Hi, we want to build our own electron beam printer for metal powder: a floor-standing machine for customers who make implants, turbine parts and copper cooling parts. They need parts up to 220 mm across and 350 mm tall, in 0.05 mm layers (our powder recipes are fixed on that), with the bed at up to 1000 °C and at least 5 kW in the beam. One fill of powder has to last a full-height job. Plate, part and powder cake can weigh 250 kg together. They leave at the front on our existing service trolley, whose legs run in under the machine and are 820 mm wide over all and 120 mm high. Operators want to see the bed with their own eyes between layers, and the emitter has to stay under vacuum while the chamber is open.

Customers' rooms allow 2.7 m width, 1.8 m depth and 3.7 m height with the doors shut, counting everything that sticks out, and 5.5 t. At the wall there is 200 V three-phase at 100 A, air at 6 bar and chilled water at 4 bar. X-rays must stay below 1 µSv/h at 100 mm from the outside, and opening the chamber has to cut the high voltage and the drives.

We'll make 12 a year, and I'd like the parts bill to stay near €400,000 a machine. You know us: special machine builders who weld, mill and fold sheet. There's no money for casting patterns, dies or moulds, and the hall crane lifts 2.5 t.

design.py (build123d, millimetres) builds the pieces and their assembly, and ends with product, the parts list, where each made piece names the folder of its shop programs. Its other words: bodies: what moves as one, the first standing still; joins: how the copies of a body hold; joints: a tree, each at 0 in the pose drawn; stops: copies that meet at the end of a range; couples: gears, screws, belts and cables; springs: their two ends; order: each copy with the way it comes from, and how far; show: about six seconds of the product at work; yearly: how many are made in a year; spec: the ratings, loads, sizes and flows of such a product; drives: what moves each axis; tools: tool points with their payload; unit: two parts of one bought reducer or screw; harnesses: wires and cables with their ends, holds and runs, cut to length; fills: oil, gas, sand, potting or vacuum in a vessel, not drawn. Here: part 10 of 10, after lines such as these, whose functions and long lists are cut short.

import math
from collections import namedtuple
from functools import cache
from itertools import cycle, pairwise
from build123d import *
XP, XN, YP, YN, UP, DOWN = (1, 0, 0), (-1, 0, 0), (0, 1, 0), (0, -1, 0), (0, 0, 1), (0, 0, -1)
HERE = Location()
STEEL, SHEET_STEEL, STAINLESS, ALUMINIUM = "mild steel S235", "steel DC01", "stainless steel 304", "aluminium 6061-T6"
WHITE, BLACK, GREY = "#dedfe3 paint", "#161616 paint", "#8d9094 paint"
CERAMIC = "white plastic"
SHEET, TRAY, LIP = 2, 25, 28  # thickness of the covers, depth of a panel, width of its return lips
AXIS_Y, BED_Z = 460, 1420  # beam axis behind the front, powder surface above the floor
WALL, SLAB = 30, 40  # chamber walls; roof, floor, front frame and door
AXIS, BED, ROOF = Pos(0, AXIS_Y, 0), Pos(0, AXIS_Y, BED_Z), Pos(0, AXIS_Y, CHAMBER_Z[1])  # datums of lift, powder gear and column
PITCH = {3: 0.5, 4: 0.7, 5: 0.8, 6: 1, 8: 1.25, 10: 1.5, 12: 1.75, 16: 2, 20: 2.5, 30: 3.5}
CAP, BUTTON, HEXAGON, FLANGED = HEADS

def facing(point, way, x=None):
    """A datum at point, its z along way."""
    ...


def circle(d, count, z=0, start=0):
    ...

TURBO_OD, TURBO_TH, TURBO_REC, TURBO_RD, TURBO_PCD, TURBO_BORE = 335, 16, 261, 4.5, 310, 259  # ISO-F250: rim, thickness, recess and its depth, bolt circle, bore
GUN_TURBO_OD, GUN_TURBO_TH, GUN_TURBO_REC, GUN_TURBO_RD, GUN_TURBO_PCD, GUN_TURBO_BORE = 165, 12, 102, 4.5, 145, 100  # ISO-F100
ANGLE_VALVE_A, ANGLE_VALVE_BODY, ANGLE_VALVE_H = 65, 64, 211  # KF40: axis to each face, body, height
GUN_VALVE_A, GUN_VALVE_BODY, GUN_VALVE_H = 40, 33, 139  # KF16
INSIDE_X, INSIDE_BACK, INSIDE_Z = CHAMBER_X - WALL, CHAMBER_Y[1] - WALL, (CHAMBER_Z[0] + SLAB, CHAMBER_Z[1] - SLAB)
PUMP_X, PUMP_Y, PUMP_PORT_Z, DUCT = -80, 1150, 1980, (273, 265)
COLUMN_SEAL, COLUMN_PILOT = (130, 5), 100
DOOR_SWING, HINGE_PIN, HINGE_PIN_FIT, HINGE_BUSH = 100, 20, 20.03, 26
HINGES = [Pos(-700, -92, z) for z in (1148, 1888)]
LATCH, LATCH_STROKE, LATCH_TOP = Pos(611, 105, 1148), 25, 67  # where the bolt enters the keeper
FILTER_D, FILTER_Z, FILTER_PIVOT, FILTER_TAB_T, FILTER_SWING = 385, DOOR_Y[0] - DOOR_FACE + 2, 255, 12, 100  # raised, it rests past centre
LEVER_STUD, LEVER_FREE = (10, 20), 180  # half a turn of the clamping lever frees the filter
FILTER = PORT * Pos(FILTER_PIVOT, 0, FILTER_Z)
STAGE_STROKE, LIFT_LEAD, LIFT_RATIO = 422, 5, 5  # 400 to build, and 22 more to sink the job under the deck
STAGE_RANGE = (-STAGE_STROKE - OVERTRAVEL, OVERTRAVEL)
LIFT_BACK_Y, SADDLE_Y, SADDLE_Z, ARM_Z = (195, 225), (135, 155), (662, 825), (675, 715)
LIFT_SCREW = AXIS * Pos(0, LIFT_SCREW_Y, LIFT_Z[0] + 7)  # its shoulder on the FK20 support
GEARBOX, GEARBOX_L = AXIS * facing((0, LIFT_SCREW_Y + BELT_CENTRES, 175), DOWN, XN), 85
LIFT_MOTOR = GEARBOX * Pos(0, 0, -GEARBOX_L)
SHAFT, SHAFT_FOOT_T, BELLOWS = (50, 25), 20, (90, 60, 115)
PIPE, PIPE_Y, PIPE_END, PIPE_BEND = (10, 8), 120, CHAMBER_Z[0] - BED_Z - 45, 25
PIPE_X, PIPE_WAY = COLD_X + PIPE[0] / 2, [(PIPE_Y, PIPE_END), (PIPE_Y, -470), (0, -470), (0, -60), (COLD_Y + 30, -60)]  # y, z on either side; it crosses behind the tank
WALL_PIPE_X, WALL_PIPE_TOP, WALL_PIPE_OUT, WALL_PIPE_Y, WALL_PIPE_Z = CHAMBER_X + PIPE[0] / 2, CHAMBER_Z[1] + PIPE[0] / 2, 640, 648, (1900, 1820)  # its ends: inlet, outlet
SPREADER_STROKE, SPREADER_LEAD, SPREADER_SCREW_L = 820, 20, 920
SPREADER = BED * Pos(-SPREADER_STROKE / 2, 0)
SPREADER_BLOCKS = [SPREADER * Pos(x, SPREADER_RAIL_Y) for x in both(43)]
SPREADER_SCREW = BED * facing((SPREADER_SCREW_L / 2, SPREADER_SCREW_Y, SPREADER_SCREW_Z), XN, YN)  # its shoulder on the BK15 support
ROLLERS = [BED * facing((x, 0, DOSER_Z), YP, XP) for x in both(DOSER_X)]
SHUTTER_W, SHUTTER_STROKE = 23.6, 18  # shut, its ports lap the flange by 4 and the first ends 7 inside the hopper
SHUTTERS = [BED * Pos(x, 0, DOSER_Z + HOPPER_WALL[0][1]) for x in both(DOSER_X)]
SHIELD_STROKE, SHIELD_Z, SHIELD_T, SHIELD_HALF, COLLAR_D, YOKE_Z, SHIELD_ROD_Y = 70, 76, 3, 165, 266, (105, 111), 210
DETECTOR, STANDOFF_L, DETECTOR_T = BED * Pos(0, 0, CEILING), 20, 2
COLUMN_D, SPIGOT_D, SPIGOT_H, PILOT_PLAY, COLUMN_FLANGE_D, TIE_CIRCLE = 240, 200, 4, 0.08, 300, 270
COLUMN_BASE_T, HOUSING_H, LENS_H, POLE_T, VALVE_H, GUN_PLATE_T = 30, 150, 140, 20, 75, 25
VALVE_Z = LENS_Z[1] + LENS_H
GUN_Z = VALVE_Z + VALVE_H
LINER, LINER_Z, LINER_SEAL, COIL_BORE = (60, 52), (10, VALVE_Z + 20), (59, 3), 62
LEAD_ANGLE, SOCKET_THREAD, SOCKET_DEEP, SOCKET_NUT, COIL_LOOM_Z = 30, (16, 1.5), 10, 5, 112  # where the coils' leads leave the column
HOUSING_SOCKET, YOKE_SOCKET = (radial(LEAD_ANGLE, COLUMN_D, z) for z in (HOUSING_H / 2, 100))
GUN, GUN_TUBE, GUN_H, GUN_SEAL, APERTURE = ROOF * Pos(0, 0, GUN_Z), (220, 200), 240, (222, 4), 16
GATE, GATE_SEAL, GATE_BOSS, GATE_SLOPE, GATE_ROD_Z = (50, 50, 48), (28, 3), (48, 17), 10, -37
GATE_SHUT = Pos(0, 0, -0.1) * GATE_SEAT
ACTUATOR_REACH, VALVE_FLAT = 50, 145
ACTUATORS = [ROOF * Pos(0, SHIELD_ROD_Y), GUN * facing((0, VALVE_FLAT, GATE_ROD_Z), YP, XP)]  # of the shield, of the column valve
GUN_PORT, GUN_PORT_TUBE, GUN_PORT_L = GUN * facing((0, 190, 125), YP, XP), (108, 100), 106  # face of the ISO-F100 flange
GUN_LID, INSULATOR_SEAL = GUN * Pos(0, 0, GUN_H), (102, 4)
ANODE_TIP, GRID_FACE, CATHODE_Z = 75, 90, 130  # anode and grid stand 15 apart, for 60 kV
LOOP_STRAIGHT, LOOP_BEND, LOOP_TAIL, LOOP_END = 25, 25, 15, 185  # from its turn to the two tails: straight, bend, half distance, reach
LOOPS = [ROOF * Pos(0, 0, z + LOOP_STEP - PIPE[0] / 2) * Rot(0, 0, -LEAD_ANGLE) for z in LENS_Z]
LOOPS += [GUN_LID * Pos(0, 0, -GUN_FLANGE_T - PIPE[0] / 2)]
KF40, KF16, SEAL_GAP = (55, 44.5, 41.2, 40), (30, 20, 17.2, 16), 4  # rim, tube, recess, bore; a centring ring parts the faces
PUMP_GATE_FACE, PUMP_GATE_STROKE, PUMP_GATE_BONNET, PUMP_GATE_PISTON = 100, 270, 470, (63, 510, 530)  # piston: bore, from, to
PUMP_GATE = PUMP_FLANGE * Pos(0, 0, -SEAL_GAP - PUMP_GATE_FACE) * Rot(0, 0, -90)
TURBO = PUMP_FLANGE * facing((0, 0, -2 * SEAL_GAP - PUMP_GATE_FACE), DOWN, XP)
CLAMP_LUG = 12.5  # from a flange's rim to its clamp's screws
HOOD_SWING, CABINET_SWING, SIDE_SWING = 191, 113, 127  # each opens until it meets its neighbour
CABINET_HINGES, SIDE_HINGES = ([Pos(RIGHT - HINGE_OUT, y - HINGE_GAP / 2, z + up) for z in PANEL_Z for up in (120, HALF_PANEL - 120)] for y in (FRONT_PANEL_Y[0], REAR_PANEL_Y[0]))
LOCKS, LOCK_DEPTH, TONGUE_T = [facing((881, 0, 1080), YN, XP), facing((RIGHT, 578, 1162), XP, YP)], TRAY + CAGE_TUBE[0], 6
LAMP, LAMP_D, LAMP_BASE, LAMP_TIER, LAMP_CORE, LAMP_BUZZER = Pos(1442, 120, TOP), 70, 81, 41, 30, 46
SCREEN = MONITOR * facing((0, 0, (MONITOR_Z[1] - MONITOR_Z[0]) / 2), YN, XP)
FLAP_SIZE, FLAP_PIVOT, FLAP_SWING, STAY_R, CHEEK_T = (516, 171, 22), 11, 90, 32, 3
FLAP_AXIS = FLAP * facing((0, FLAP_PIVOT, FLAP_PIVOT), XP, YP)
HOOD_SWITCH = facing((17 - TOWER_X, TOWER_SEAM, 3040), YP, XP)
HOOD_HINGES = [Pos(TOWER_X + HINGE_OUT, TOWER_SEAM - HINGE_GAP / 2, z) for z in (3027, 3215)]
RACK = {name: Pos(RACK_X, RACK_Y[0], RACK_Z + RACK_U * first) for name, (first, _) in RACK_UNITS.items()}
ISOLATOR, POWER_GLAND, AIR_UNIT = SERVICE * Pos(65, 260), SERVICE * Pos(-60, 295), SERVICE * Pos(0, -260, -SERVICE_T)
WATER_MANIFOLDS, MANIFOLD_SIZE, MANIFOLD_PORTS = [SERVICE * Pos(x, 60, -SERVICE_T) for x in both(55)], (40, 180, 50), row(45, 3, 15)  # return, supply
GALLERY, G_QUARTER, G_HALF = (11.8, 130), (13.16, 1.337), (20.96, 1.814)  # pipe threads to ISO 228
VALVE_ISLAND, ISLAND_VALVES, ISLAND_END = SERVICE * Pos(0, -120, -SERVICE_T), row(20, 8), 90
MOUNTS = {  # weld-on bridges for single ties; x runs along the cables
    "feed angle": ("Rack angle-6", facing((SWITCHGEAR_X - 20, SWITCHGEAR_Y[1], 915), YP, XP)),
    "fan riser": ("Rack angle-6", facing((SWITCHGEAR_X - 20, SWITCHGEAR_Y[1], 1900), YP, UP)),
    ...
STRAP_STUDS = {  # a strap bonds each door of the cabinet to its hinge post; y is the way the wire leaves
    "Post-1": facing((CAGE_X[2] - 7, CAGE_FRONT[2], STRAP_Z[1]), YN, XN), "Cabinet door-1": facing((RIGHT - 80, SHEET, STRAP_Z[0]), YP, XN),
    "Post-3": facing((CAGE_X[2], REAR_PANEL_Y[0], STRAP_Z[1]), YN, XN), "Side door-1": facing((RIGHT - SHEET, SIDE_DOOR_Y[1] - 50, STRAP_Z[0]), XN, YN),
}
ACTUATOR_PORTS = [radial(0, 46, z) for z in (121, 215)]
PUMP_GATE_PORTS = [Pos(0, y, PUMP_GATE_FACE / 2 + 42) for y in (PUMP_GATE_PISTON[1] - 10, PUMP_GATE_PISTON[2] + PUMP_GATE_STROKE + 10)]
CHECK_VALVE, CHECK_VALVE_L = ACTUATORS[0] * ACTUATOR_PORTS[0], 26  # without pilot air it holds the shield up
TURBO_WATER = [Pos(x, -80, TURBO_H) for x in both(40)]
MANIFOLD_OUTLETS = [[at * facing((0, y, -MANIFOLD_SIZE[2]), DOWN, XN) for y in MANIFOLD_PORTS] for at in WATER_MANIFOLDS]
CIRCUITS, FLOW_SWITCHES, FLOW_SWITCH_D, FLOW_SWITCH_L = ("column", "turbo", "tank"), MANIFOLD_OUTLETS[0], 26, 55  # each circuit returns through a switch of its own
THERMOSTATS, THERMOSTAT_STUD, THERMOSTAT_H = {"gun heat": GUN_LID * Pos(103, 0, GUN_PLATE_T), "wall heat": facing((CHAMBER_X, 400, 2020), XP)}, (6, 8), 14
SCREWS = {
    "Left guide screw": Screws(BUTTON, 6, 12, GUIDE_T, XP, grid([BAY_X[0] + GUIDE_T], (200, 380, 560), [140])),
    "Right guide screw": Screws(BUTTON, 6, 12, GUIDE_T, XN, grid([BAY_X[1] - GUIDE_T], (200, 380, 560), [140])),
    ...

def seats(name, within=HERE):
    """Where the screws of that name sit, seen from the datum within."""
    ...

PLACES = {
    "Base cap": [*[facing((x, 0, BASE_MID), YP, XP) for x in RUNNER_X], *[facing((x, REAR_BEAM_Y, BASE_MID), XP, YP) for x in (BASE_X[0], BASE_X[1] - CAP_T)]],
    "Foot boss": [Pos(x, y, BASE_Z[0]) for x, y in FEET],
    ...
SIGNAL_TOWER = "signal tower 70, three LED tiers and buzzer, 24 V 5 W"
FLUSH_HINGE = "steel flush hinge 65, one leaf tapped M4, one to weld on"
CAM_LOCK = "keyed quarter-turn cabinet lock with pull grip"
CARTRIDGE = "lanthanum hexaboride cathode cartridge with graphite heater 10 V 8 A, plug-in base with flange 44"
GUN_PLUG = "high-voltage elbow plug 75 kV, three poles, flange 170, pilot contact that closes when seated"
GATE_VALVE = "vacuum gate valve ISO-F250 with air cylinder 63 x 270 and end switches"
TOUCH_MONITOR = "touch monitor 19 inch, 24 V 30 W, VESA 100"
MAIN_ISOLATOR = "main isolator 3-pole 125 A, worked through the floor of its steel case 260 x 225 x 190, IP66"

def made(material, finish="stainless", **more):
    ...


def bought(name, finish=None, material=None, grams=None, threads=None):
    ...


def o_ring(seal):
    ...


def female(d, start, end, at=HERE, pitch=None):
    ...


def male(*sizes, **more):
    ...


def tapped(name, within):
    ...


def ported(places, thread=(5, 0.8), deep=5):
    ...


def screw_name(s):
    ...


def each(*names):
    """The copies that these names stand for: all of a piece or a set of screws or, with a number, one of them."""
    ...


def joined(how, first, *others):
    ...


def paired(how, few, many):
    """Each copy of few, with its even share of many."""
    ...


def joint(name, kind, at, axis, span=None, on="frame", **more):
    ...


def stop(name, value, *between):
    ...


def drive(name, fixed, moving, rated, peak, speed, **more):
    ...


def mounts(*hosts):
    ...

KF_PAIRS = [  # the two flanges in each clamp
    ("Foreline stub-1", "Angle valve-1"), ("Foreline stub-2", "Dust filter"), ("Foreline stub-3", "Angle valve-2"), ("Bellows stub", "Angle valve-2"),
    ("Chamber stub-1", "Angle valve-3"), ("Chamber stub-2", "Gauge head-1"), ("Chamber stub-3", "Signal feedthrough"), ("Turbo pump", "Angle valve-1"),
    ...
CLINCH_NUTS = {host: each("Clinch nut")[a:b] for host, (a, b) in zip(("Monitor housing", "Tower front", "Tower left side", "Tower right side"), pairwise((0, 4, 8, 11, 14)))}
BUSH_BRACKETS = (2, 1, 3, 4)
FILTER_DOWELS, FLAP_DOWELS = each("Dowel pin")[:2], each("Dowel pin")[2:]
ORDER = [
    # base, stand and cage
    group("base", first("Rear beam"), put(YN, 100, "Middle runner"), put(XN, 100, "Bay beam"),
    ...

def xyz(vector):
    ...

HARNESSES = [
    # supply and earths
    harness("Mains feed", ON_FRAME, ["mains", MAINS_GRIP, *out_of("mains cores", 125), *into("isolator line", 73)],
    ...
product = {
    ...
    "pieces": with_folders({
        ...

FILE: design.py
        "Rod guide bush": bought("dry-running bronze bush 16 x 22 x 25", "bronze", "sintered bronze", 35),
        "Rod guide": made(STAINLESS),
        "Detector standoff": bought("ceramic standoff 10 x 20, M4 male and female", CERAMIC, "ceramic steatite", 6, [male(4, -6, 0), female(4, STANDOFF_L, STANDOFF_L - 10)]),
        "Detector plate": made("titanium grade 2", "grey steel"),
        "Column seal": o_ring(COLUMN_SEAL),
        "Column base": made(STAINLESS, threads=[female(12, COLUMN_BASE_T, 0, Pos(p)) for p in circle(TIE_CIRCLE, 6)]),
        "Liner tube": made("ceramic Al2O3", CERAMIC),
        "Liner seal": o_ring(LINER_SEAL),
        "Column housing": made(STAINLESS, threads=ported([HOUSING_SOCKET], SOCKET_THREAD, 20)),
        "Coil socket": bought("panel socket M17 with flying leads, thread M16 x 1.5", "nickel", "brass", 30, [male(SOCKET_THREAD[0], -SOCKET_DEEP, 0, pitch=SOCKET_THREAD[1])]),
        "Deflector former": made("phenolic laminate", "brown plastic"),
        "X deflection coil": made("copper winding", "copper"),
        "Y deflection coil": made("copper winding", "copper"),
        "Ferrite ring": made("ceramic ferrite MnZn", "dark grey plastic"),
        "Lens yoke": made(STEEL, "nickel", threads=ported([YOKE_SOCKET], SOCKET_THREAD, 20)),
        "Cooling loop": made("copper", "copper"),
        "Lens coil": made("copper winding", "copper"),
        "Pole plate": made(STEEL, "nickel"),
        "Corrector former": made("phenolic laminate", "brown plastic"),
        "Corrector coil": made("copper winding", "copper"),
        "Focus coil": made("copper winding", "copper"),
        "Valve body": made(STAINLESS),
        "Valve gate seal": o_ring(GATE_SEAL),
        "Valve gate": made("bronze CuAl10", "bronze", threads=[female(8, 0, -14, GATE_SHUT.inverse() * facing((0, GATE[1] / 2, GATE_ROD_Z), YP))]),
        "Actuator case": bought("bellows-sealed pneumatic linear actuator 32 x 70, flange 70, reed switches", "stainless", STAINLESS, 1300, ported(ACTUATOR_PORTS)),
        "Actuator rod": bought("bellows-sealed pneumatic linear actuator 32 x 70, flange 70, reed switches", "stainless", STAINLESS, 300, [male(8, -ACTUATOR_REACH - 12, -ACTUATOR_REACH)]),
        "Tie rod": made(STAINLESS, threads=[male(12, 0, 25), male(12, GUN_Z + 10, GUN_Z + 35)]),
        "Tie rod nut": bought("ISO4032 M12", "stainless"),
        "Gun seal": o_ring(GUN_SEAL),
        "Gun floor": made(STAINLESS),
        "Gun tube": made(STAINLESS),
        "Gun flange": made(STAINLESS),
        "Gun port": bought("vacuum half nipple ISO-F100, tapped M8, 106 long", "stainless", STAINLESS, 2450, [female(8, -SEAL_GAP - GUN_TURBO_TH, -30, at) for at in seats("Gun turbo bolt", GUN_PORT)]),
        "Anode": made("copper OFHC", "copper"),
        "Insulator seal": o_ring(INSULATOR_SEAL),
        "Gun lid": made(STAINLESS),
        "Insulator": made("ceramic Al2O3", CERAMIC),
        "Cathode carrier": made("nickel alloy Kovar", "nickel", threads=[male(60, 0, 12, pitch=1.5)]),
        "Cathode": bought(CARTRIDGE, CERAMIC, "ceramic Al2O3", 45),
        "Cathode post": bought(CARTRIDGE, "grey steel", "molybdenum", 2.5),
        "Cathode heater": bought(CARTRIDGE, "blackened steel", "graphite", 0.02),
        "Cathode crystal": bought(CARTRIDGE, "#6b3a78 paint", "ceramic LaB6", 0.2),
        "Feed pin": made("nickel alloy Kovar", "nickel"),
        "Grid cup": made("stainless steel 316L", "chrome", threads=[female(60, 3, 12, pitch=1.5)]),
        "High-voltage plug": bought(GUN_PLUG, "black anodised", "aluminium and rubber", 2600),
        "Plug contacts": bought(GUN_PLUG, "brass", "brass", 3.6),
        "Pump elbow": bought("vacuum mitre elbow ISO-F250, tube 273 x 4, one end to weld", "stainless", STAINLESS, 16800),
        "Pump ring": bought("centring ring ISO 250 with FKM O-ring and outer ring", "aluminium", "aluminium", 190),
        "Gun pump ring": bought("centring ring ISO 100 with FKM O-ring and outer ring", "aluminium", "aluminium", 60),
        "KF40 ring": bought("centring ring KF40 with FKM O-ring", "stainless", STAINLESS, 15),
        "KF16 ring": bought("centring ring KF16 with FKM O-ring", "stainless", STAINLESS, 6),
        "Chamber stub": bought("vacuum weld flange KF40, long stub", "stainless", STAINLESS, 500),
        "Bellows stub": bought("vacuum bellows KF40 with weld end and tie rods, 200 long", "stainless", STAINLESS, 620),
        "Foreline stub": bought("vacuum weld flange KF40, stub 40", "stainless", STAINLESS, 120),
        "Gun line stub": bought("vacuum weld flange KF16, stub 40", "stainless", STAINLESS, 45),
        "Gun foreline valve": bought("vacuum angle valve KF16, air to open", "stainless", STAINLESS, 155, ported([Pos(0, 0, GUN_VALVE_H)])),
        "Foreline manifold": made(STAINLESS),
        "Foreline hose": bought("corrugated stainless vacuum hose KF40, 130 long", "stainless", STAINLESS, 200),
        "Dust filter": bought("in-line vacuum dust filter KF40, 60 m3/h, washable stainless cartridge 2 micron", "stainless", STAINLESS, 1900),
        "Gun backing hose": bought("corrugated stainless vacuum hose KF16, 2000 long", "stainless", STAINLESS, 590),
        "Pump gate body": bought(GATE_VALVE, "stainless", STAINLESS, 28000,
                                 [female(10, z, z + 10, Pos(p)) for p in circle(TURBO_PCD, 12, start=15) for z in (0, PUMP_GATE_FACE - 10)] + ported(PUMP_GATE_PORTS)),
        "Pump gate": bought(GATE_VALVE, "stainless", STAINLESS, 6900),
        "Signal feedthrough": bought("electrical vacuum feedthrough KF40, four coaxial SMA, with leads on the vacuum side", "stainless", STAINLESS, 160),
        "KF40 clamp": bought("half shell of a two-screw clamp KF40", "aluminium", "aluminium", 40, [female(5, 0.5, 9, facing((-KF40[0] / 2 - CLAMP_LUG, 0, 0), YP))]),
        "KF16 clamp": bought("half shell of a two-screw clamp KF16", "aluminium", "aluminium", 25, [female(5, 0.5, 9, facing((-KF16[0] / 2 - CLAMP_LUG, 0, 0), YP))]),
        "Turbo pump": bought("turbomolecular pump ISO-F250, 1900 l/s, splinter screen, backing KF40, water-cooled, for a rack controller",
                             "stainless", "stainless steel, aluminium and motor", 32900, ported(TURBO_WATER, G_QUARTER, 12)),
        "Gun turbo pump": bought("turbomolecular pump ISO-F100, 260 l/s, backing KF16, for a rack controller", "stainless", "stainless steel, aluminium and motor", 6375),
        "Scroll pump": bought("dry scroll pump 35 m3/h, KF40 inlet, raised KF40 exhaust, 520 W", "grey paint", "aluminium and cast iron", 47600),
        "Exhaust nozzle": bought("elbow hose fitting KF40 to 25 mm, with crimp ferrule", "stainless", STAINLESS, 170),
        "Angle valve": bought("vacuum angle valve KF40, air to open", "stainless", STAINLESS, 631, ported([Pos(0, 0, ANGLE_VALVE_H)])),
        "Gauge head": bought("vacuum gauge KF40, wide range, cold cathode", "grey paint", "stainless steel and aluminium", 612),
        "Vent filter": bought("venting filter KF40, sintered stainless steel, 5 micron", "stainless", STAINLESS, 380),

        "Apron rail": made(STEEL, BLACK),
        "Lower cover cap": made(SHEET_STEEL, WHITE),
        "Lower cover": made(SHEET_STEEL, WHITE),
        "Hinge jamb": made(SHEET_STEEL, WHITE),
        "Centre strip": made(SHEET_STEEL, WHITE),
        "Pocket": made(SHEET_STEEL, "#b4b6ba paint"),
        "Pocket liner": made(SHEET_STEEL, "#b4b6ba paint"),
        "Stop guard": bought("guard ring for a 22 mm emergency stop, 84 across", "#d9c51e plastic", "PA6", 45),
        "Stop button": bought("emergency stop head 22 mm, mushroom 42, turn to release", "#c4463c plastic", "PC", 35, [male(22, -16, 0, pitch=1.5)]),
        "Stop contacts": bought("contact block, two NC, 24 V, with fixing collar", "black plastic", "PA6-GF30", 45, [female(22, -SHEET, -16, pitch=1.5)]),
        "Front side panel": made(SHEET_STEEL, WHITE),
        "Rear side panel": made(SHEET_STEEL, WHITE),
        "Front grip panel": made(SHEET_STEEL, WHITE),
        "Rear grip panel": made(SHEET_STEEL, WHITE),
        "Left panel": made(SHEET_STEEL, WHITE),
        "Rear panel": made(SHEET_STEEL, WHITE),
        "Service panel": made(SHEET_STEEL, WHITE),
        "Fan": bought("snap-in filter fan 255, IP54, 230 m3/h, 24 V 19 W", "light grey plastic", "ABS V0", 2000),
        "Air filter": bought("snap-in outlet filter 323 with exchangeable mat, IP54", "light grey plastic", "ABS V0", 700),
        "Chamber top": made(SHEET_STEEL, WHITE),
        "Lintel": made(SHEET_STEEL, WHITE),
        "Cabinet top": made(SHEET_STEEL, WHITE),
        "Lamp base": bought(SIGNAL_TOWER, "#e8e8ea plastic", "PC", 260, tapped("Lamp screw", LAMP)),
        "Green lamp": bought(SIGNAL_TOWER, "#27b376 plastic", "PC", 70),
        "Amber lamp": bought(SIGNAL_TOWER, "#9a7a22 plastic", "PC", 70),
        "Red lamp": bought(SIGNAL_TOWER, "#93402a plastic", "PC", 70),
        "Cabinet door": made(SHEET_STEEL, WHITE),
        "Cabinet door cap": made(SHEET_STEEL, WHITE),
        "Hinge strip": made(SHEET_STEEL, WHITE),
        "Side door": made(SHEET_STEEL, WHITE),
        "Door jamb": made(STEEL, GREY),
        "Side door gasket": bought("self-adhesive soft EPDM foam gasket 20 x 6, frame 568 x 2002", "black rubber", "foam", 80),
        "Cabinet door gasket": bought("self-adhesive soft EPDM foam gasket 8 thick, frame 732 x 2000", "black rubber", "foam", 105),
        "Fixed leaf": bought(FLUSH_HINGE, WHITE, "steel", 30, tapped("Panel hinge screw", CABINET_HINGES[0])[:2]),
        "Moving leaf": bought(FLUSH_HINGE, WHITE, "steel", 16),
        "Lock body": bought(CAM_LOCK, "#3a3b3d paint", "zinc", 260, [male(22, -20, -SHEET, pitch=1.5)]),
        "Lock barrel": bought(CAM_LOCK, "chrome", "brass", 90, tapped("Tongue screw", LOCKS[0])[:1]),
        "Lock nut": bought("panel nut M22 x 1.5", "zinc steel", "steel", 12, [female(22, 0, 5, pitch=1.5)]),
        "Lock tongue": made("structural steel S355", "zinc steel"),
        "Console rail": made(STEEL, WHITE),
        "Console box": made(SHEET_STEEL, GREY),
        "Monitor housing": made(SHEET_STEEL, WHITE),
        "Monitor grip": made(ALUMINIUM, WHITE),
        "Monitor": bought(TOUCH_MONITOR, "#e2e2e5 plastic", "aluminium and plastics", 3900, tapped("Monitor screw", SCREEN)),
        "Screen": bought(TOUCH_MONITOR, "#3d3f44 plastic", "glass", 500),
        "USB socket": bought("USB-A panel socket, snap-in", "black plastic", "PA6", 10),
        "Start button": bought("lit push button 16 mm, 24 V, green, with spring clip", "#62d6a6 plastic", "PC", 12),
        "Reset button": bought("lit push button 16 mm, 24 V, amber, with spring clip", "#a07c50 plastic", "PC", 12),
        "Power lamp": bought("pilot lamp 6 mm, 24 V, white, with spring clip", "#c4c4c8 plastic", "PC", 3),
        "Flap": made(SHEET_STEEL, WHITE),
        "Flap cheek": made(STEEL, WHITE),
        "Pivot block": made(ALUMINIUM, "black anodised"),
        "Keyboard": bought("USB keyboard with touch pad, 400 x 125, adhesive back", "black plastic", "ABS", 520),
        "Flap catch": bought("magnetic catch, round, 14 x 56, 40 N", "black plastic", "ABS and ferrite", 20),
        "Tower pillar": made(STAINLESS, threads=[male(10, -15, 0)]),
        "Tower foot": made(STEEL, WHITE),
        "Tower post": made(STEEL, WHITE),
        "Clinch nut": bought("self-clinching nut M5, knurled, for 2 mm sheet", "zinc steel", "steel", 1, [female(5, -1.4, 3)]),
        "Tower left side": made(SHEET_STEEL, WHITE),
        "Tower right side": made(SHEET_STEEL, WHITE),
        "Tower top": made(SHEET_STEEL, WHITE),
        "Tower back": made(SHEET_STEEL, WHITE),
        "Tower front": made(SHEET_STEEL, WHITE),
        "Hood brow": made(SHEET_STEEL, WHITE),
        "Hood left side": made(SHEET_STEEL, WHITE),
        "Hood magnet": bought("MAGNET 16x6"),
        "Hood right side": made(SHEET_STEEL, WHITE),
        "Hood switch": bought("inductive safety sensor 16 x 36, 24 V, side socket M8", "yellow plastic", "PBT with brass inserts", 45, tapped("Hood switch screw", HOOD_SWITCH)),
        "Partition": made(SHEET_STEEL, GREY),
        "Cable curtain": made("rubber EPDM", "black rubber"),
        "Rack angle": made(STEEL, GREY),
        "Rack slide": made(STEEL, GREY),
        "High-voltage inverter": bought("rack inverter for the 60 kV supply, 200 V three-phase, 8 kW, 6U", "light grey paint", "steel and electronics", 48000),
        "Backup supply": bought("rack uninterruptible supply 200 V 2 kVA, 4U", "black paint", "steel and electronics", 32000),
        "Lens supply": bought("rack current supply for lenses and stigmator, 200 V 600 W, 4U", "light grey paint", "steel and electronics", 22000),
        "Deflection amplifier": bought("rack three-channel coil amplifier 200 V 1500 W, 6U", "light grey paint", "steel and electronics", 36000),
        "Scan generator": bought("rack scan generator and detector digitiser 200 V 200 W, 4U", "light grey paint", "steel and electronics", 12000),
        "Computer": bought("rack industrial computer 200 V 500 W, 4U", "black paint", "steel and electronics", 18000),
        "Turbo controller": bought("rack controller for two turbomolecular pumps, 200 V 1000 W, 4U", "light grey paint", "steel and electronics", 14000),
        "High-voltage tank": bought("oil-filled high-voltage generator 60 kV 100 mA with heater and grid supplies", "dark grey paint", "steel, copper and oil", 230000),
        "Mounting plate": made(STEEL, "zinc steel"),
        "DIN rail": bought("DIN rail 35 x 7.5, 400 long", "zinc steel", "steel", 135),
        "Wiring duct": bought("slotted wiring duct 60 x 80 with cover, 440 long", "grey plastic", "PVC", 200),
        "Duct cover": bought("slotted wiring duct 60 x 80 with cover, 440 long", "grey plastic", "PVC", 65),
        "Riser duct": bought("slotted wiring duct 60 x 80 with cover, 1100 long", "grey plastic", "PVC", 480),
        "Riser cover": bought("slotted wiring duct 60 x 80 with cover, 1100 long", "grey plastic", "PVC", 160),
        "End clamp": bought("end clamp for 35 mm rail, 8 wide", "grey plastic", "PA6 V0", 10),
        "Terminal row": bought("row of 30 rail terminals 6 mm2", "grey plastic", "PA6 V0", 480),
        "Earth bar": made("copper ETP", "tin"),
        "Board standoff": bought("standoff M3 x 10, male and female", "brass", "brass", 2, [male(3, -5, 0), female(3, 10, 4)]),
        "Interlock board": made("FR4", "green plastic"),
        "Main breaker": bought("moulded-case breaker 3-pole 100 A 25 kA, box terminals 70 mm2", "dark grey plastic", "BMC", 660),
        "Inverter breaker": bought("circuit breaker 3-pole C32 400 V, screw clamp terminals", "white plastic", "PA6 V0", 340),
        "Drive breaker": bought("circuit breaker 3-pole C13 400 V, screw clamp terminals", "white plastic", "PA6 V0", 340),
        "Branch breaker": bought("circuit breaker 2-pole C10 400 V, screw clamp terminals", "white plastic", "PA6 V0", 230),
        "Comb busbar": bought("three-phase comb busbar 100 A, 18 pins, with feed clamps 50 mm2", "grey plastic", "copper and plastics", 520),
        "Contactor": bought("contactor 3-pole 95 A with mirror contact, coil 24 V DC", "grey plastic", "PA6-GF30 V0", 1013),
        "Control supply": bought("rail power supply 200 V to 24 V 20 A 480 W", "aluminium", "aluminium and electronics", 1039),
        "Safety relay": bought("modular safety relay 24 V, five guard and stop inputs, six safe outputs", "yellow plastic", "PA6 V0", 550),
        "Controller": bought("modular PLC 24 V 20 W: CPU with two bus ports, 14 input and output slices fused 2 A", "dark grey plastic", "PC-ABS V0", 1400),
        "Servo drive": bought("servo drive 0.4 kW, 200 V three-phase, 2.8 A, two-channel safe torque off, 40 x 168 x 170", "black plastic", "aluminium and plastics", 1000),
        "Service plate": made(STEEL, GREY),
        "Isolator": bought(MAIN_ISOLATOR, GREY, "steel and PA6-GF30 V0", 4300, tapped("Isolator screw", ISOLATOR)),
        "Isolator lid": bought(MAIN_ISOLATOR, GREY, "steel", 1050),
        "Isolator handle": bought("padlockable isolator handle, plate 88", "red plastic", "PA6", 110),
        "Gland nut": bought("gland lock nut M50 x 1.5", "nickel", "brass", 40, [female(50, 0, 8, pitch=1.5)]),
        "Gland": bought("brass cable gland M50 x 1.5", "nickel", "brass", 260, [male(50, -15, 0, pitch=1.5)]),
        "Water manifold": made(STAINLESS,
                               threads=ported([HERE], G_HALF, 15) + ported([WATER_MANIFOLDS[0].inverse() * at for at in (*MANIFOLD_OUTLETS[0], PLACES["Manifold plug"][0])], G_QUARTER, 12)),
        "Manifold plug": bought("screw plug G1/4 with seal", "brass", "brass", 18, [male(G_QUARTER[0], -10, 0, pitch=G_QUARTER[1])]),
        "Flow switch": bought("in-line flow switch G1/4, 1 to 10 l/min, 24 V", "stainless", STAINLESS, 180,
                              [male(G_QUARTER[0], -10, 0, pitch=G_QUARTER[1]), *ported([Pos(0, 0, FLOW_SWITCH_L)], G_QUARTER, 13)]),
        "Thermostat": bought("screw-in bimetal thermostat M6, opens at 70 C, 24 V, socket M8", "nickel", "brass", 20, [male(THERMOSTAT_STUD[0], -THERMOSTAT_STUD[1], 0)]),
        "Air fitting": bought("push-in pneumatic fitting M5, 6 mm tube, straight, 10 bar", "nickel", "brass", 6, [male(5, -4, 0)]),
        "Water fitting": bought("push-in fitting G1/4, 10 mm tube, straight, 10 bar", "nickel", "brass", 22, [male(G_QUARTER[0], -8, 0, pitch=G_QUARTER[1])]),
        "Pipe union": bought("union, compression clamp for 10 mm pipe to push-in 10 mm tube", "stainless", STAINLESS, 45),
        "Earth stud": bought("weld-on earth stud M8 with nut and washers", "stainless", STAINLESS, 16),
        "Upright ladder": made(STAINLESS),
        "Top ladder": made(STAINLESS),
        "Tower ladder": made(STAINLESS),
        "Narrow ladder": made(STAINLESS),
        "Tie mount": bought("weld-on cable tie mount 24 x 10", "stainless", STAINLESS, 3),
        "Air unit": bought("air service unit G1/4: lockable dump valve, filter and regulator, 6 bar", "grey paint",
                           "aluminium", 620, tapped("Air unit screw", AIR_UNIT) + ported([HERE], G_QUARTER, 13)),
        "Valve island": bought("valve island, eight 5/2 solenoid valves 24 V 1 W, one of them behind a 3/2 dump valve, push-in 6",
                               "grey plastic", "aluminium and plastics", 1150, tapped("Valve island screw", VALVE_ISLAND)),
        "Check valve": bought("pilot-operated pneumatic check valve M5, pilot push-in 6, 10 bar", "nickel", "aluminium", 25, [male(5, -4, 0), *ported([Pos(0, 0, CHECK_VALVE_L)])]),
        **{screw_name(s): bought(f"{s.kind} M{s.d}x{s.length}", "stainless") for s in SCREWS.values() if s.kind != FLANGED},
        "Flange bolt M6x20": bought("hex flange bolt DIN 6921 M6 x 20, A4, non-magnetic", "stainless", STAINLESS, 9, [male(6, -2, -20)]),
    }),
    "bodies": {
        "frame": each("Rear beam"),
        "door": each("Hinge leaf screw", "Stop arm screw", "Keeper screw", "Viewport screw", "Guard ring screw", "Handle screw", "Door cover screw",
                     "Door spacer screw", "Upper hinge leaf", "Lower hinge leaf", "Hinge bush", "Stop arm", "Door buffer", "Upper drag screw", "Lower drag screw", "Door plate",
                     "Door rib", "Keeper", "Viewport seal", "Pressure glass", "Lead glass", "Glass cushion", "Viewport housing", "Guard glass", "Guard ring",
                     "Filter post", *FILTER_DOWELS, "Cover spacer", "Door cover", "Door cover cap", "Handle", "Handle backing"),
        "door bolt": each("Latch bolt", "Latch piston"),
        "filter": each("Filter glass", "Filter ring", "Filter arm", "Filter arm screw"),
        "filter lever": each("Filter lever"),
        "stage": each("Saddle screw", "Lift arm screw", "Lift nut screw", "Shaft foot screw", "Lift block", "Saddle", "Lift arm", "Lift nut", "Shaft foot", "Stage shaft",
                      "Thermocouple", "Fitting seal-3", "Stage screw", "Stage", "Rim seal", "Levelling screw", "Plate post", "Plate probe", "Stage insulation", "Start plate"),
        "lift motor": each("Hub screw", "Gearbox hub", "Lift motor shaft"),
        "lift screw": each("Lift screw", "Lift support ring", "Lift lock nut", "Lift bearing inner", "Screw pulley", "Set screw-1"),
        "lift gearbox": each("Gearbox pulley", "Set screw-2", "Gearbox shaft"),
        "spreader": each("Carriage screw", "Spreader nut screw", "Spreader arm screw", "Comb screw", "Spreader block", "Spreader nut", "Carriage", "Spreader arm", "Comb", "Comb clamp"),
        "shield": each("Yoke screw", "Shield plate", "Shield collar", "Shield yoke", "Shield rod", "Actuator rod-1"),
        "spreader screw": each("Spreader screw", "Fixed support ring", "Free support ring", "Spreader lock nut",
                               "Feedthrough shaft-1", "Inner coupling-1", "Motor coupling-1", "Wall motor shaft-1"),
        "left roller": each("Dosing roller-1", "Roller bearing inner-1", "Roller bearing inner-2", "Feedthrough shaft-2", "Inner coupling-2", "Motor coupling-2", "Wall motor shaft-2"),
        "right roller": each("Dosing roller-2", "Roller bearing inner-3", "Roller bearing inner-4", "Feedthrough shaft-3", "Inner coupling-3", "Motor coupling-3", "Wall motor shaft-3"),
        "column valve": each("Valve gate seal", "Valve gate", "Actuator rod-2"),
        "left shutter": each("Hopper shutter-1"),
        "right shutter": each("Hopper shutter-2"),
        "pump gate": each("Pump gate"),
        "cabinet door": each("Monitor housing screw", "Console screw", "Monitor screw", "Monitor grip screw", "Pivot block screw", "Cabinet door",
                             "Cabinet door cap", "Hinge strip", "Earth stud-6", "Moving leaf-1", "Moving leaf-2", "Moving leaf-3", "Moving leaf-4", "Lock body-1", "Lock nut-1",
                             "Console rail", "Console box", "Monitor housing", "Monitor grip", "Monitor", "Screen", "USB socket", "Start button", "Reset button",
                             "Power lamp", *FLAP_DOWELS, "Pivot block", "Flap catch", *mounts("Console box"), *CLINCH_NUTS["Monitor housing"]),
        "side door": each("Side door", "Earth stud-8", "Moving leaf-5", "Moving leaf-6", "Moving leaf-7", "Moving leaf-8", "Lock body-2", "Lock nut-2"),
        "hood": each("Moving leaf-9", "Moving leaf-10", "Hood brow", "Hood left side", "Hood right side"),
        "cabinet lock": each("Tongue screw-1", "Lock barrel-1", "Lock tongue-1"),
        "side lock": each("Tongue screw-2", "Lock barrel-2", "Lock tongue-2"),
        "flap": each("Flap", "Flap cheek", "Keyboard"),
    },
    "joins": [
        *joined("weld", "Rear beam", "Left runner", "Middle runner", "Right runner", "Base cap-4", "Base cap-5", "Foot boss-6", "Foot boss-9", "Foot boss-10"),
        *joined("weld", "Left runner", "Bay beam", "Base cap-1", "Foot boss-1", "Foot boss-8", "Leg-1", "Leg-3", "Pit guard lug-1"),
        *joined("weld", "Middle runner", "Bay beam", "Front beam", "Middle beam", "Base cap-2", "Foot boss-2", "Leg-2", "Leg-4", "Pit guard lug-2"),
        *joined("weld", "Right runner", "Front beam", "Middle beam", "Base cap-3", "Foot boss-4", "Foot boss-5", "Anchor pad"),
        *joined("weld", "Front beam", "Foot boss-3"), *joined("weld", "Middle beam", "Foot boss-7"),
        *joined("weld", "Stand bar-1", "Leg-1", "Leg-3"), *joined("weld", "Stand bar-2", "Leg-2", "Leg-4"),
        *joined("weld", "Rear sill", "Left sill", "Middle sill", "Right sill", "Post-4", "Post-6", "Post-8"),
        *joined("weld", "Rear head rail", "Left head rail", "Middle head rail", "Right head rail", "Post-4", "Post-6", "Post-8"),
        *joined("weld", "Left sill", "Outrigger", "Post-7"), *joined("weld", "Left head rail", "Post-7"),
        *joined("weld", "Middle sill", "Cross rail-1", "Cabinet floor", "Post-5"), *joined("weld", "Right sill", "Cross rail-1", "Cabinet floor", *each("Post")[:3]),
        *joined("weld", "Middle head rail", *each("Cross rail")[1:], "Post-5"), *joined("weld", "Right head rail", *each("Cross rail")[1:], *each("Post")[:3]),
        *joined("weld", "Chamber floor", "Chamber left wall", "Chamber right wall", "Chamber back wall", "Chamber frame", "Floor rib"),
        *joined("weld", "Chamber roof", "Chamber left wall", "Chamber right wall", "Chamber back wall", "Chamber frame"),
        *joined("weld", "Chamber left wall", "Chamber frame", "Chamber back wall", "Chamber rib-1", "Chamber rib-2", "Hinge pad"),
        *joined("weld", "Chamber right wall", "Chamber frame", "Chamber back wall", "Chamber rib-3", "Chamber rib-4"),
        *joined("weld", "Chamber back wall", "Chamber rib-5", "Chamber rib-6", "Chamber stub", "Bellows stub", "Pump elbow"),
        *joined("weld", "Wall pipe", "Chamber left wall", "Chamber right wall", "Chamber roof"),
        *joined("weld", "Door plate", "Door rib", "Filter post"), *joined("weld", "Door cover", "Door cover cap"),
        *joined("press", "Lower hinge leaf", "Hinge bush-1", "Hinge bush-2"), *joined("press", "Upper hinge leaf", "Hinge bush-3", "Hinge bush-4"),
        *paired("press", "Hinge pin", "Hinge bracket"), *joined("press", "Door stop pin", "Hinge bracket-1"),
        *joined("press", "Filter post", *FILTER_DOWELS), *joined("glue", "Filter glass", "Filter ring"),
        *joined("weld", "Lift back plate", "Lift head plate", "Lift cheek"),
        *joined("weld", "Lift head plate", "Lift cheek"),
        *joined("weld", "Shaft foot", "Stage shaft"), *joined("weld", "Bellows", "Bellows flange"),
        *joined("press", "Lift screw", "Lift bearing inner"), *joined("clamp", "Gearbox hub", "Lift motor shaft"),
        *joined("weld", "Tank jacket", "Build tank"), *joined("rests", "Build tank", "Tank rail"), *joined("solder", "Cooling pipe", "Cold plate"), *joined("rests", "Bed ring", "Cold plate"),
        *paired("rests", "Plate post", "Levelling screw"), *joined("rests", "Start plate", "Plate post"), *joined("rests", "Stage insulation", "Stage"),
        *paired("weld", "Bin floor", "Bin wall"), ["Bin wall-1", "Bin wall-2", "weld"], ["Bin wall-3", "Bin wall-4", "weld"],
        *[[floor, "Chamber floor-1", "rests"] for floor in each("Bin floor")],
        *paired("weld", "Hopper flange", "Hopper wall"), *paired("weld", "Hopper flange", "Hopper end"),
        *[[f"Hopper wall-{k + a}", f"Hopper end-{k + b}", "weld"] for k in (1, 3) for a in (0, 1) for b in (0, 1)],
        *paired("rests", "Hopper lid", "Hopper wall"),
        *[[f"Doser bracket-{k}", f"Bearing bush-{n}", "press"] for n, k in enumerate(BUSH_BRACKETS, 1)], *paired("press", "Bearing bush", "Roller seal"),
        *paired("press", "Dosing roller", "Roller bearing inner"), *joined("press", "Spreader screw", "Free support ring"),
        *[[coupling, shaft, "clamp"] for coupling, shaft in zip(each("Inner coupling"), each("Spreader screw", "Dosing roller"))],
        *paired("clamp", "Inner coupling", "Feedthrough shaft"), *paired("clamp", "Motor coupling", "Feedthrough shaft"), *paired("clamp", "Motor coupling", "Wall motor shaft"),
        *joined("press", "Rod guide", "Rod guide bush"), *joined("weld", "Heat shield plate", "Inner heat shield", "Outer heat shield"),
        *joined("weld", "Shield collar", "Shield plate", "Shield yoke"),
        *joined("glue", "Deflector former", "X deflection coil", "Ferrite ring"),  # varnish
        *joined("glue", "Y deflection coil-1", "X deflection coil"), *joined("glue", "Y deflection coil-2", "X deflection coil"),
        *joined("glue", "Corrector former", "Corrector coil", "Focus coil"), *paired("glue", "Lens yoke", "Lens coil"),
        *[[seat, pipe, "solder"] for seat, pipe in zip(each("Lens yoke", "Gun flange"), each("Cooling loop"))],
        *joined("weld", "Gun tube", "Gun floor", "Gun flange", "Gun port", "Foreline stub-4"),
        *[[half, flange, "clamp"] for k, pair in enumerate(KF_PAIRS) for flange in each(*pair) for half in each("KF40 clamp", "KF16 clamp")[2 * k:2 * k + 2]],
        *joined("braze", "Insulator", "Cathode carrier", "Feed pin"), *joined("braze", "Cathode carrier", "Feed pin-3"),
        *joined("weld", "Foreline manifold", *each("Foreline stub")[:3], "Foreline stub-5", "Gun line stub"),
        *joined("weld", "Lower cover", "Lower cover cap"), *joined("weld", "Pocket", "Pocket liner", "Centre strip"), *joined("weld", "Chamber top", "Lintel"),
        *joined("weld", "Cabinet door", "Cabinet door cap", "Hinge strip", "Console rail"), *joined("weld", "Flap", "Flap cheek"),
        *joined("weld", "Hinge strip", *each("Moving leaf")[:4]), *joined("weld", "Side door", *each("Moving leaf")[4:8]), *joined("weld", "Hood right side", *each("Moving leaf")[8:]),
        *[[part, "Cabinet door-1", "clamp"] for part in each("Start button", "Reset button", "Power lamp")], *[[socket, "Cabinet door-1", "snap"] for socket in each("USB socket")],
        *[[f"Pivot block-{k // 2 + 1}", pin, "press"] for k, pin in enumerate(FLAP_DOWELS)], *joined("glue", "Screen", "Monitor"), *joined("glue", "Keyboard", "Flap"), *joined("glue", "Flap catch", "Console box"),
        *joined("weld", "Tower foot", "Tower left side", "Tower right side", "Tower post"), *joined("weld", "Tower top", "Tower left side", "Tower right side", "Tower post"),
        *joined("weld", "Hood brow", "Hood left side", "Hood right side"), *joined("glue", "Hood magnet", "Tower left side"),
        *joined("weld", "Partition", "Cabinet floor", "Middle sill", "Middle head rail", "Post-5"), *joined("glue", "Cable curtain", "Partition"),
        *paired("snap", "Rear panel", "Fan"), *paired("snap", "Rear panel", "Air filter"),
        *[[jamb, f"Post-{k}", "weld"] for jamb, k in zip(each("Door jamb"), (5, 2, 3))],
        *joined("glue", "Cabinet door gasket", "Door jamb-1", "Post-1", "Cross rail-1", "Cross rail-2"), *joined("glue", "Side door gasket", "Door jamb-2", "Door jamb-3", "Right sill", "Right head rail"),
        *[join for host, nuts in CLINCH_NUTS.items() for join in joined("press", host, *nuts)],
        *joined("weld", "Cabinet floor", "Rack angle"), *joined("weld", "Service plate", "Rear sill", "Post-6"),
        *[[f"Rack angle-{k}", f"Cross rail-{n}", "weld"] for k, n in enumerate((3, 3, 4, 4, 5, 6), 1)],
        *[[slide, f"Rack angle-{first + n // len(RACK)}", "weld"] for n, slide in enumerate(each("Rack slide")) for first in (1, 3)],
        *paired("clamp", "DIN rail", "End clamp"), *joined("clamp", "Comb busbar", "Inverter breaker", "Drive breaker", "Branch breaker"),
        *joined("clamp", "Cooling pipe", "Pipe union-1", "Pipe union-2"), *joined("clamp", "Cooling loop-3", "Pipe union-7", "Pipe union-8"), *joined("clamp", "Wall pipe", "Pipe union-9", "Pipe union-10"),
        *joined("clamp", "Cooling loop-1", "Pipe union-3", "Pipe union-4"), *joined("clamp", "Cooling loop-2", "Pipe union-5", "Pipe union-6"),
        *joined("weld", "Upright ladder", "Middle sill", "Middle head rail", "Top ladder-1", *each("Narrow ladder")[:3]), *joined("weld", "Top ladder-1", "Rack angle-3", "Rack angle-5"),
        *joined("weld", "Post-5", "Narrow ladder-1"), *joined("weld", "Post-6", "Narrow ladder-2", "Narrow ladder-3"), *joined("weld", "Rack angle-4", "Narrow ladder-4", "Narrow ladder-5"),
        *joined("weld", "Chamber back wall", "Narrow ladder-6", "Narrow ladder-7", "Earth stud-4"), *joined("weld", "Leg-4", "Narrow ladder-8"),
        *joined("weld", "Chamber roof", "Top ladder-2", "Tower ladder"), *joined("weld", "Tower ladder", "Top ladder-2"), *joined("weld", "Service plate", *each("Earth stud")[:3]),
        *[[f"Tie mount-{k}", host, "weld"] for k, (host, _) in enumerate(MOUNTS.values(), 1)],
        *[[f"Earth stud-{k}", host, "weld"] for k, host in enumerate(STRAP_STUDS, 5)],
    ],
    "joints": [
        joint("stage", "slide", BED, UP, STAGE_RANGE),
        joint("lift screw", "hinge", LIFT_SCREW, UP),
        joint("lift gearbox", "hinge", GEARBOX, UP),
        joint("lift motor", "hinge", LIFT_MOTOR, UP),
        joint("spreader", "slide", SPREADER_BLOCKS[0], XP, (0, SPREADER_STROKE)),
        joint("spreader screw", "hinge", SPREADER_SCREW, XP),
        joint("left roller", "hinge", ROLLERS[0], YP),
        joint("right roller", "hinge", ROLLERS[1], YP),
        *[joint(f"{side} shutter", "slide", at, YN, (0, SHUTTER_STROKE)) for side, at in zip(("left", "right"), SHUTTERS)],
        joint("shield", "slide", ACTUATORS[0], UP, (-SHIELD_STROKE, 0)),
        joint("column valve", "slide", ACTUATORS[1], YN, (0, SHIELD_STROKE)),
        joint("pump gate", "slide", PUMP_GATE * Pos(0, 0, PUMP_GATE_FACE / 2), XP, (0, PUMP_GATE_STROKE)),
        joint("door bolt", "slide", LATCH, UP, (0, LATCH_STROKE)),
        joint("door", "hinge", HINGES[0], DOWN, (0, DOOR_SWING), after={"door bolt": LATCH_STROKE}, holds_by=each("Lower drag screw", "Hinge pin-1")),
        joint("filter lever", "screw", FILTER, YN, (0, 360 * LEVER_STUD[1] / PITCH[LEVER_STUD[0]]), on="door", pitch=PITCH[LEVER_STUD[0]], comes_out=True),
        joint("filter", "hinge", FILTER, YP, (0, FILTER_SWING), on="door", after={"filter lever": LEVER_FREE}, holds_by=each("Filter lever", "Filter arm")),
        joint("hood", "hinge", HOOD_HINGES[0], UP, (0, HOOD_SWING)),
        joint("cabinet door", "hinge", CABINET_HINGES[0], UP, (0, CABINET_SWING), after={"cabinet lock": 90}),
        joint("cabinet lock", "hinge", LOCKS[0], YN, (0, 90), on="cabinet door", holds_by=["Lock body-1", "Lock barrel-1"]),
        joint("side door", "hinge", SIDE_HINGES[0], UP, (0, SIDE_SWING), after={"side lock": 90}),
        joint("side lock", "hinge", LOCKS[1], XP, (0, 90), on="side door", holds_by=["Lock body-2", "Lock barrel-2"]),
        joint("flap", "hinge", FLAP_AXIS, XP, (0, FLAP_SWING), on="cabinet door", holds_by="hand"),
    ],
    "stops": [
        stop("stage", STAGE_RANGE[1], "Saddle", "Stop stud-1"), stop("stage", STAGE_RANGE[0], "Saddle", "Stop stud-2"),
        stop("spreader", 0, "Carriage", "Stop stud-3"), stop("spreader", SPREADER_STROKE, "Carriage", "Stop stud-4"),
        stop("left shutter", 0, "Hopper shutter-1", "Hopper end-1"), stop("left shutter", SHUTTER_STROKE, "Hopper shutter-1", "Hopper end-2"),
        stop("right shutter", 0, "Hopper shutter-2", "Hopper end-4"), stop("right shutter", SHUTTER_STROKE, "Hopper shutter-2", "Hopper end-3"),
        *[stop("shield", at, "Actuator rod-1", "Actuator case-1") for at in (-SHIELD_STROKE, 0)],
        *[stop("column valve", at, "Actuator rod-2", "Actuator case-2") for at in (0, SHIELD_STROKE)],
        *[stop("pump gate", at, "Pump gate", "Pump gate body") for at in (0, PUMP_GATE_STROKE)],
        *[stop("door bolt", at, "Latch piston", "Latch cylinder") for at in (0, LATCH_STROKE)],
        stop("door", 0, "Door plate", "Chamber frame"),  # under vacuum; vented, the door stands just off the frame, on its seal
        stop("door", DOOR_SWING, "Door buffer", "Door stop pin"),
        *[stop("filter", at, "Filter arm", "Dowel pin-1") for at in (0, FILTER_SWING)],
        stop("hood", 0, "Hood left side", "Hood magnet"), stop("hood", HOOD_SWING, "Hood right side", "Tower right side"),
        stop("cabinet door", 0, "Cabinet door", "Cabinet door gasket"), stop("cabinet door", CABINET_SWING, "Cabinet door", "Front side panel-1"),
        stop("side door", 0, "Side door", "Side door gasket"), stop("side door", SIDE_SWING, "Side door", "Rear side panel-1"),
        stop("flap", 0, "Flap", "Flap catch"), stop("flap", FLAP_SWING, "Flap cheek-1", "Dowel pin-4"),
    ],
    "couples": [
        {"follows": "lift screw", "drive": "stage", "ratio": -360 / LIFT_LEAD, "between": each("Lift screw", "Lift nut"), "unit": True},
        {"follows": "lift gearbox", "drive": "lift screw", "between": each("Gearbox pulley", "Screw pulley"), "belt": "Lift belt-1"},
        {"follows": "lift motor", "drive": "lift gearbox", "ratio": LIFT_RATIO, "between": each("Gearbox hub", "Gearbox shaft"), "unit": True},
        {"follows": "spreader screw", "drive": "spreader", "ratio": -360 / SPREADER_LEAD, "between": each("Spreader screw", "Spreader nut"), "unit": True},
    ],
    # The bellows is the stage shaft's vacuum seal, welded to its flange and to the shaft's foot; it stretches like a soft spring
    "springs": [{"copy": "Bellows-1", "from": ["stage", [0, AXIS_Y, ARM_Z[1] + SHAFT_FOOT_T]], "to": ["frame", [0, AXIS_Y, ARM_Z[1] + SHAFT_FOOT_T + BELLOWS[2]]]}],
    "drives": [
        drive("stage", "Lift motor case", "Lift motor shaft", 5500, 5800, 50, brake=True),  # the peak is held to the FK20's thrust
        drive("spreader", "Wall motor case-1", "Wall motor shaft-1", 350, 1000, 500),
        drive("left roller", "Wall motor case-2", "Wall motor shaft-2", 1.2, 3.8, 360),
        drive("right roller", "Wall motor case-3", "Wall motor shaft-3", 1.2, 3.8, 360),
        drive("shield", "Actuator case-1", "Actuator rod-1", 400, 480, 100),
        drive("column valve", "Actuator case-2", "Actuator rod-2", 400, 480, 100),
        drive("pump gate", "Pump gate body", "Pump gate", 1500, 1800, 100),
        drive("door bolt", "Latch cylinder", "Latch piston", 245, 290, 100),
    ],
    "fills": [{"in": "Chamber floor-1", "of": "vacuum", "litres": 1200}],
    "tools": [{"on": "Start plate-1", "at": list(BED.position), "payload_kg": 300}, {"on": "Spreader arm-1", "at": list(SPREADER.position), "payload_kg": 1}],
    # 200 V three-phase, 100 A, from the gland by isolator and main breaker to the busbar of the branch breakers.
    #   Contactors 1 (interlock board) and 3 (safety relay) in series, 25 A: inverter, tank, gun cable; 60 kV 100 mA, heater 10 V 8 A by two feed pins and the cathode's posts, bias by the third and the carrier.
    #   The beam returns by plate posts, stage and bellows, and from the scatter shield by its actuator's bellows, to the earthed chamber and the tank.
    #   Contactor 2, 8 A: four servo drives; motor cables to stage (with its brake), spreader and both rollers. The safety relay also takes their torque off, on two channels.
    #   Branches of 3 to 10 A: backup supply (computer, scan generator), lens supply and amplifier (coil cables), turbo controller, scroll pump.
    # 24 V, 20 A, from the control supply, its 0 V earthed: controller, safety relay, interlock board; each slice fuses its leads at 2 A.
    #   Field signals: stop button, both door sensors, hood switch, the gun plug's pilot contact and the dump valve to the safety relay;
    #   gauges, limits, reed switches, flow switches, thermostats, thermocouple and valve island to the controller.
    #   Fans and console: four fans, signal tower, monitor and buttons, each on a slice of the controller.
    # Earth: mounting plate, cage, chamber and both cabinet doors have their own leads; screwed panels, which carry 24 V at most, are bonded by their screws.
    # Air, 6 bar: filter regulator, valve island, eight actuators; the shield's lies behind a dump valve and a check valve.
    # Water, 4 bar: cold plates; turbo pump; both lenses, the gun and the wall pipe. WATER_OK needs all three flow switches and both thermostats.
    "harnesses": HARNESSES,
    "order": ORDER,
    "show": [
        {"move": {"door bolt": LATCH_STROKE, "column valve": SHIELD_STROKE}, "seconds": 0.3},
        {"move": {"door": DOOR_SWING, "flap": FLAP_SWING, "hood": 110}, "seconds": 1.5},
        {"move": {"stage": -30, "left roller": 360}, "seconds": 0.6},
        {"move": {"spreader": SPREADER_STROKE}, "seconds": 1.2},
        {"move": {"shield": -SHIELD_STROKE}, "seconds": 0.5},
        {"move": {"shield": 0, "stage": -60, "right roller": 360}, "seconds": 0.6},
        {"move": {"spreader": 0}, "seconds": 1.2},
        {"move": {"stage": -STAGE_STROKE}, "seconds": 1},
        {"move": {"door": 0, "flap": 0, "hood": 0, "stage": 0}, "seconds": 1.5},
        {"move": {"door bolt": 0, "pump gate": PUMP_GATE_STROKE, "column valve": 0}, "seconds": 0.4},
    ],
    "spec": {
        "grams": 4_900_000,
        "size": [2420, 1590, 3320],
        "volts": 200,
        "watts": 15000,
        "hot": {"Cathode crystal-1": 1500},
        "flows": [{"of": "water", "bar": 4, "in": [-PIPE_X, AXIS_Y + PIPE_Y, BED_Z + PIPE_END + 3], "out": [PIPE_X, AXIS_Y + PIPE_Y, BED_Z + PIPE_END + 3], "bore": 6},
                  *[{"of": "water", "bar": 4, "in": xyz((at * Pos(LOOP_END - 3, LOOP_TAIL)).position), "out": xyz((at * Pos(LOOP_END - 3, -LOOP_TAIL)).position), "bore": 6} for at in LOOPS],
                  {"of": "water", "bar": 4, "in": [WALL_PIPE_OUT - 3, WALL_PIPE_Y, WALL_PIPE_Z[0]], "out": [WALL_PIPE_OUT - 3, WALL_PIPE_Y, WALL_PIPE_Z[1]], "bore": 6},
                  {"of": "air", "bar": 1, "in": [PUMP_X, INSIDE_BACK + WALL, PUMP_PORT_Z], "out": xyz(TURBO.position), "open": {"pump gate": PUMP_GATE_STROKE}, "shut": {"pump gate": 0}},
                  {"of": "air", "bar": 1, "in": xyz((ROOF * Pos(0, 0, VALVE_Z)).position), "out": xyz((GUN * Pos(0, 0, ANODE_TIP - 5)).position),
                   "open": {"column valve": 0}, "shut": {"column valve": SHIELD_STROKE}, "bore": 8}],
        "work": [{"drive": "stage", "by": "motor", "out": "stage", "travel": 400, "newtons": 3500, "rated": 5500}],
        "loads": [{"on": "Start plate-1", "newtons": 3000}, {"on": "Handle-1", "newtons": 200, "way": list(YN)}],
        "mates": [["Water manifold-1", "G1/2 port"], ["Water manifold-2", "G1/2 port"], ["Air unit-1", "G1/4 port"], ["Lift foot plate-1", "FK 20 mount"],
                  ["Lift arm-1", "nut housing 25"], ["Carriage-1", "nut housing 20"], ["Motor mount-1", "planetary 60 mount"]],
    },
}
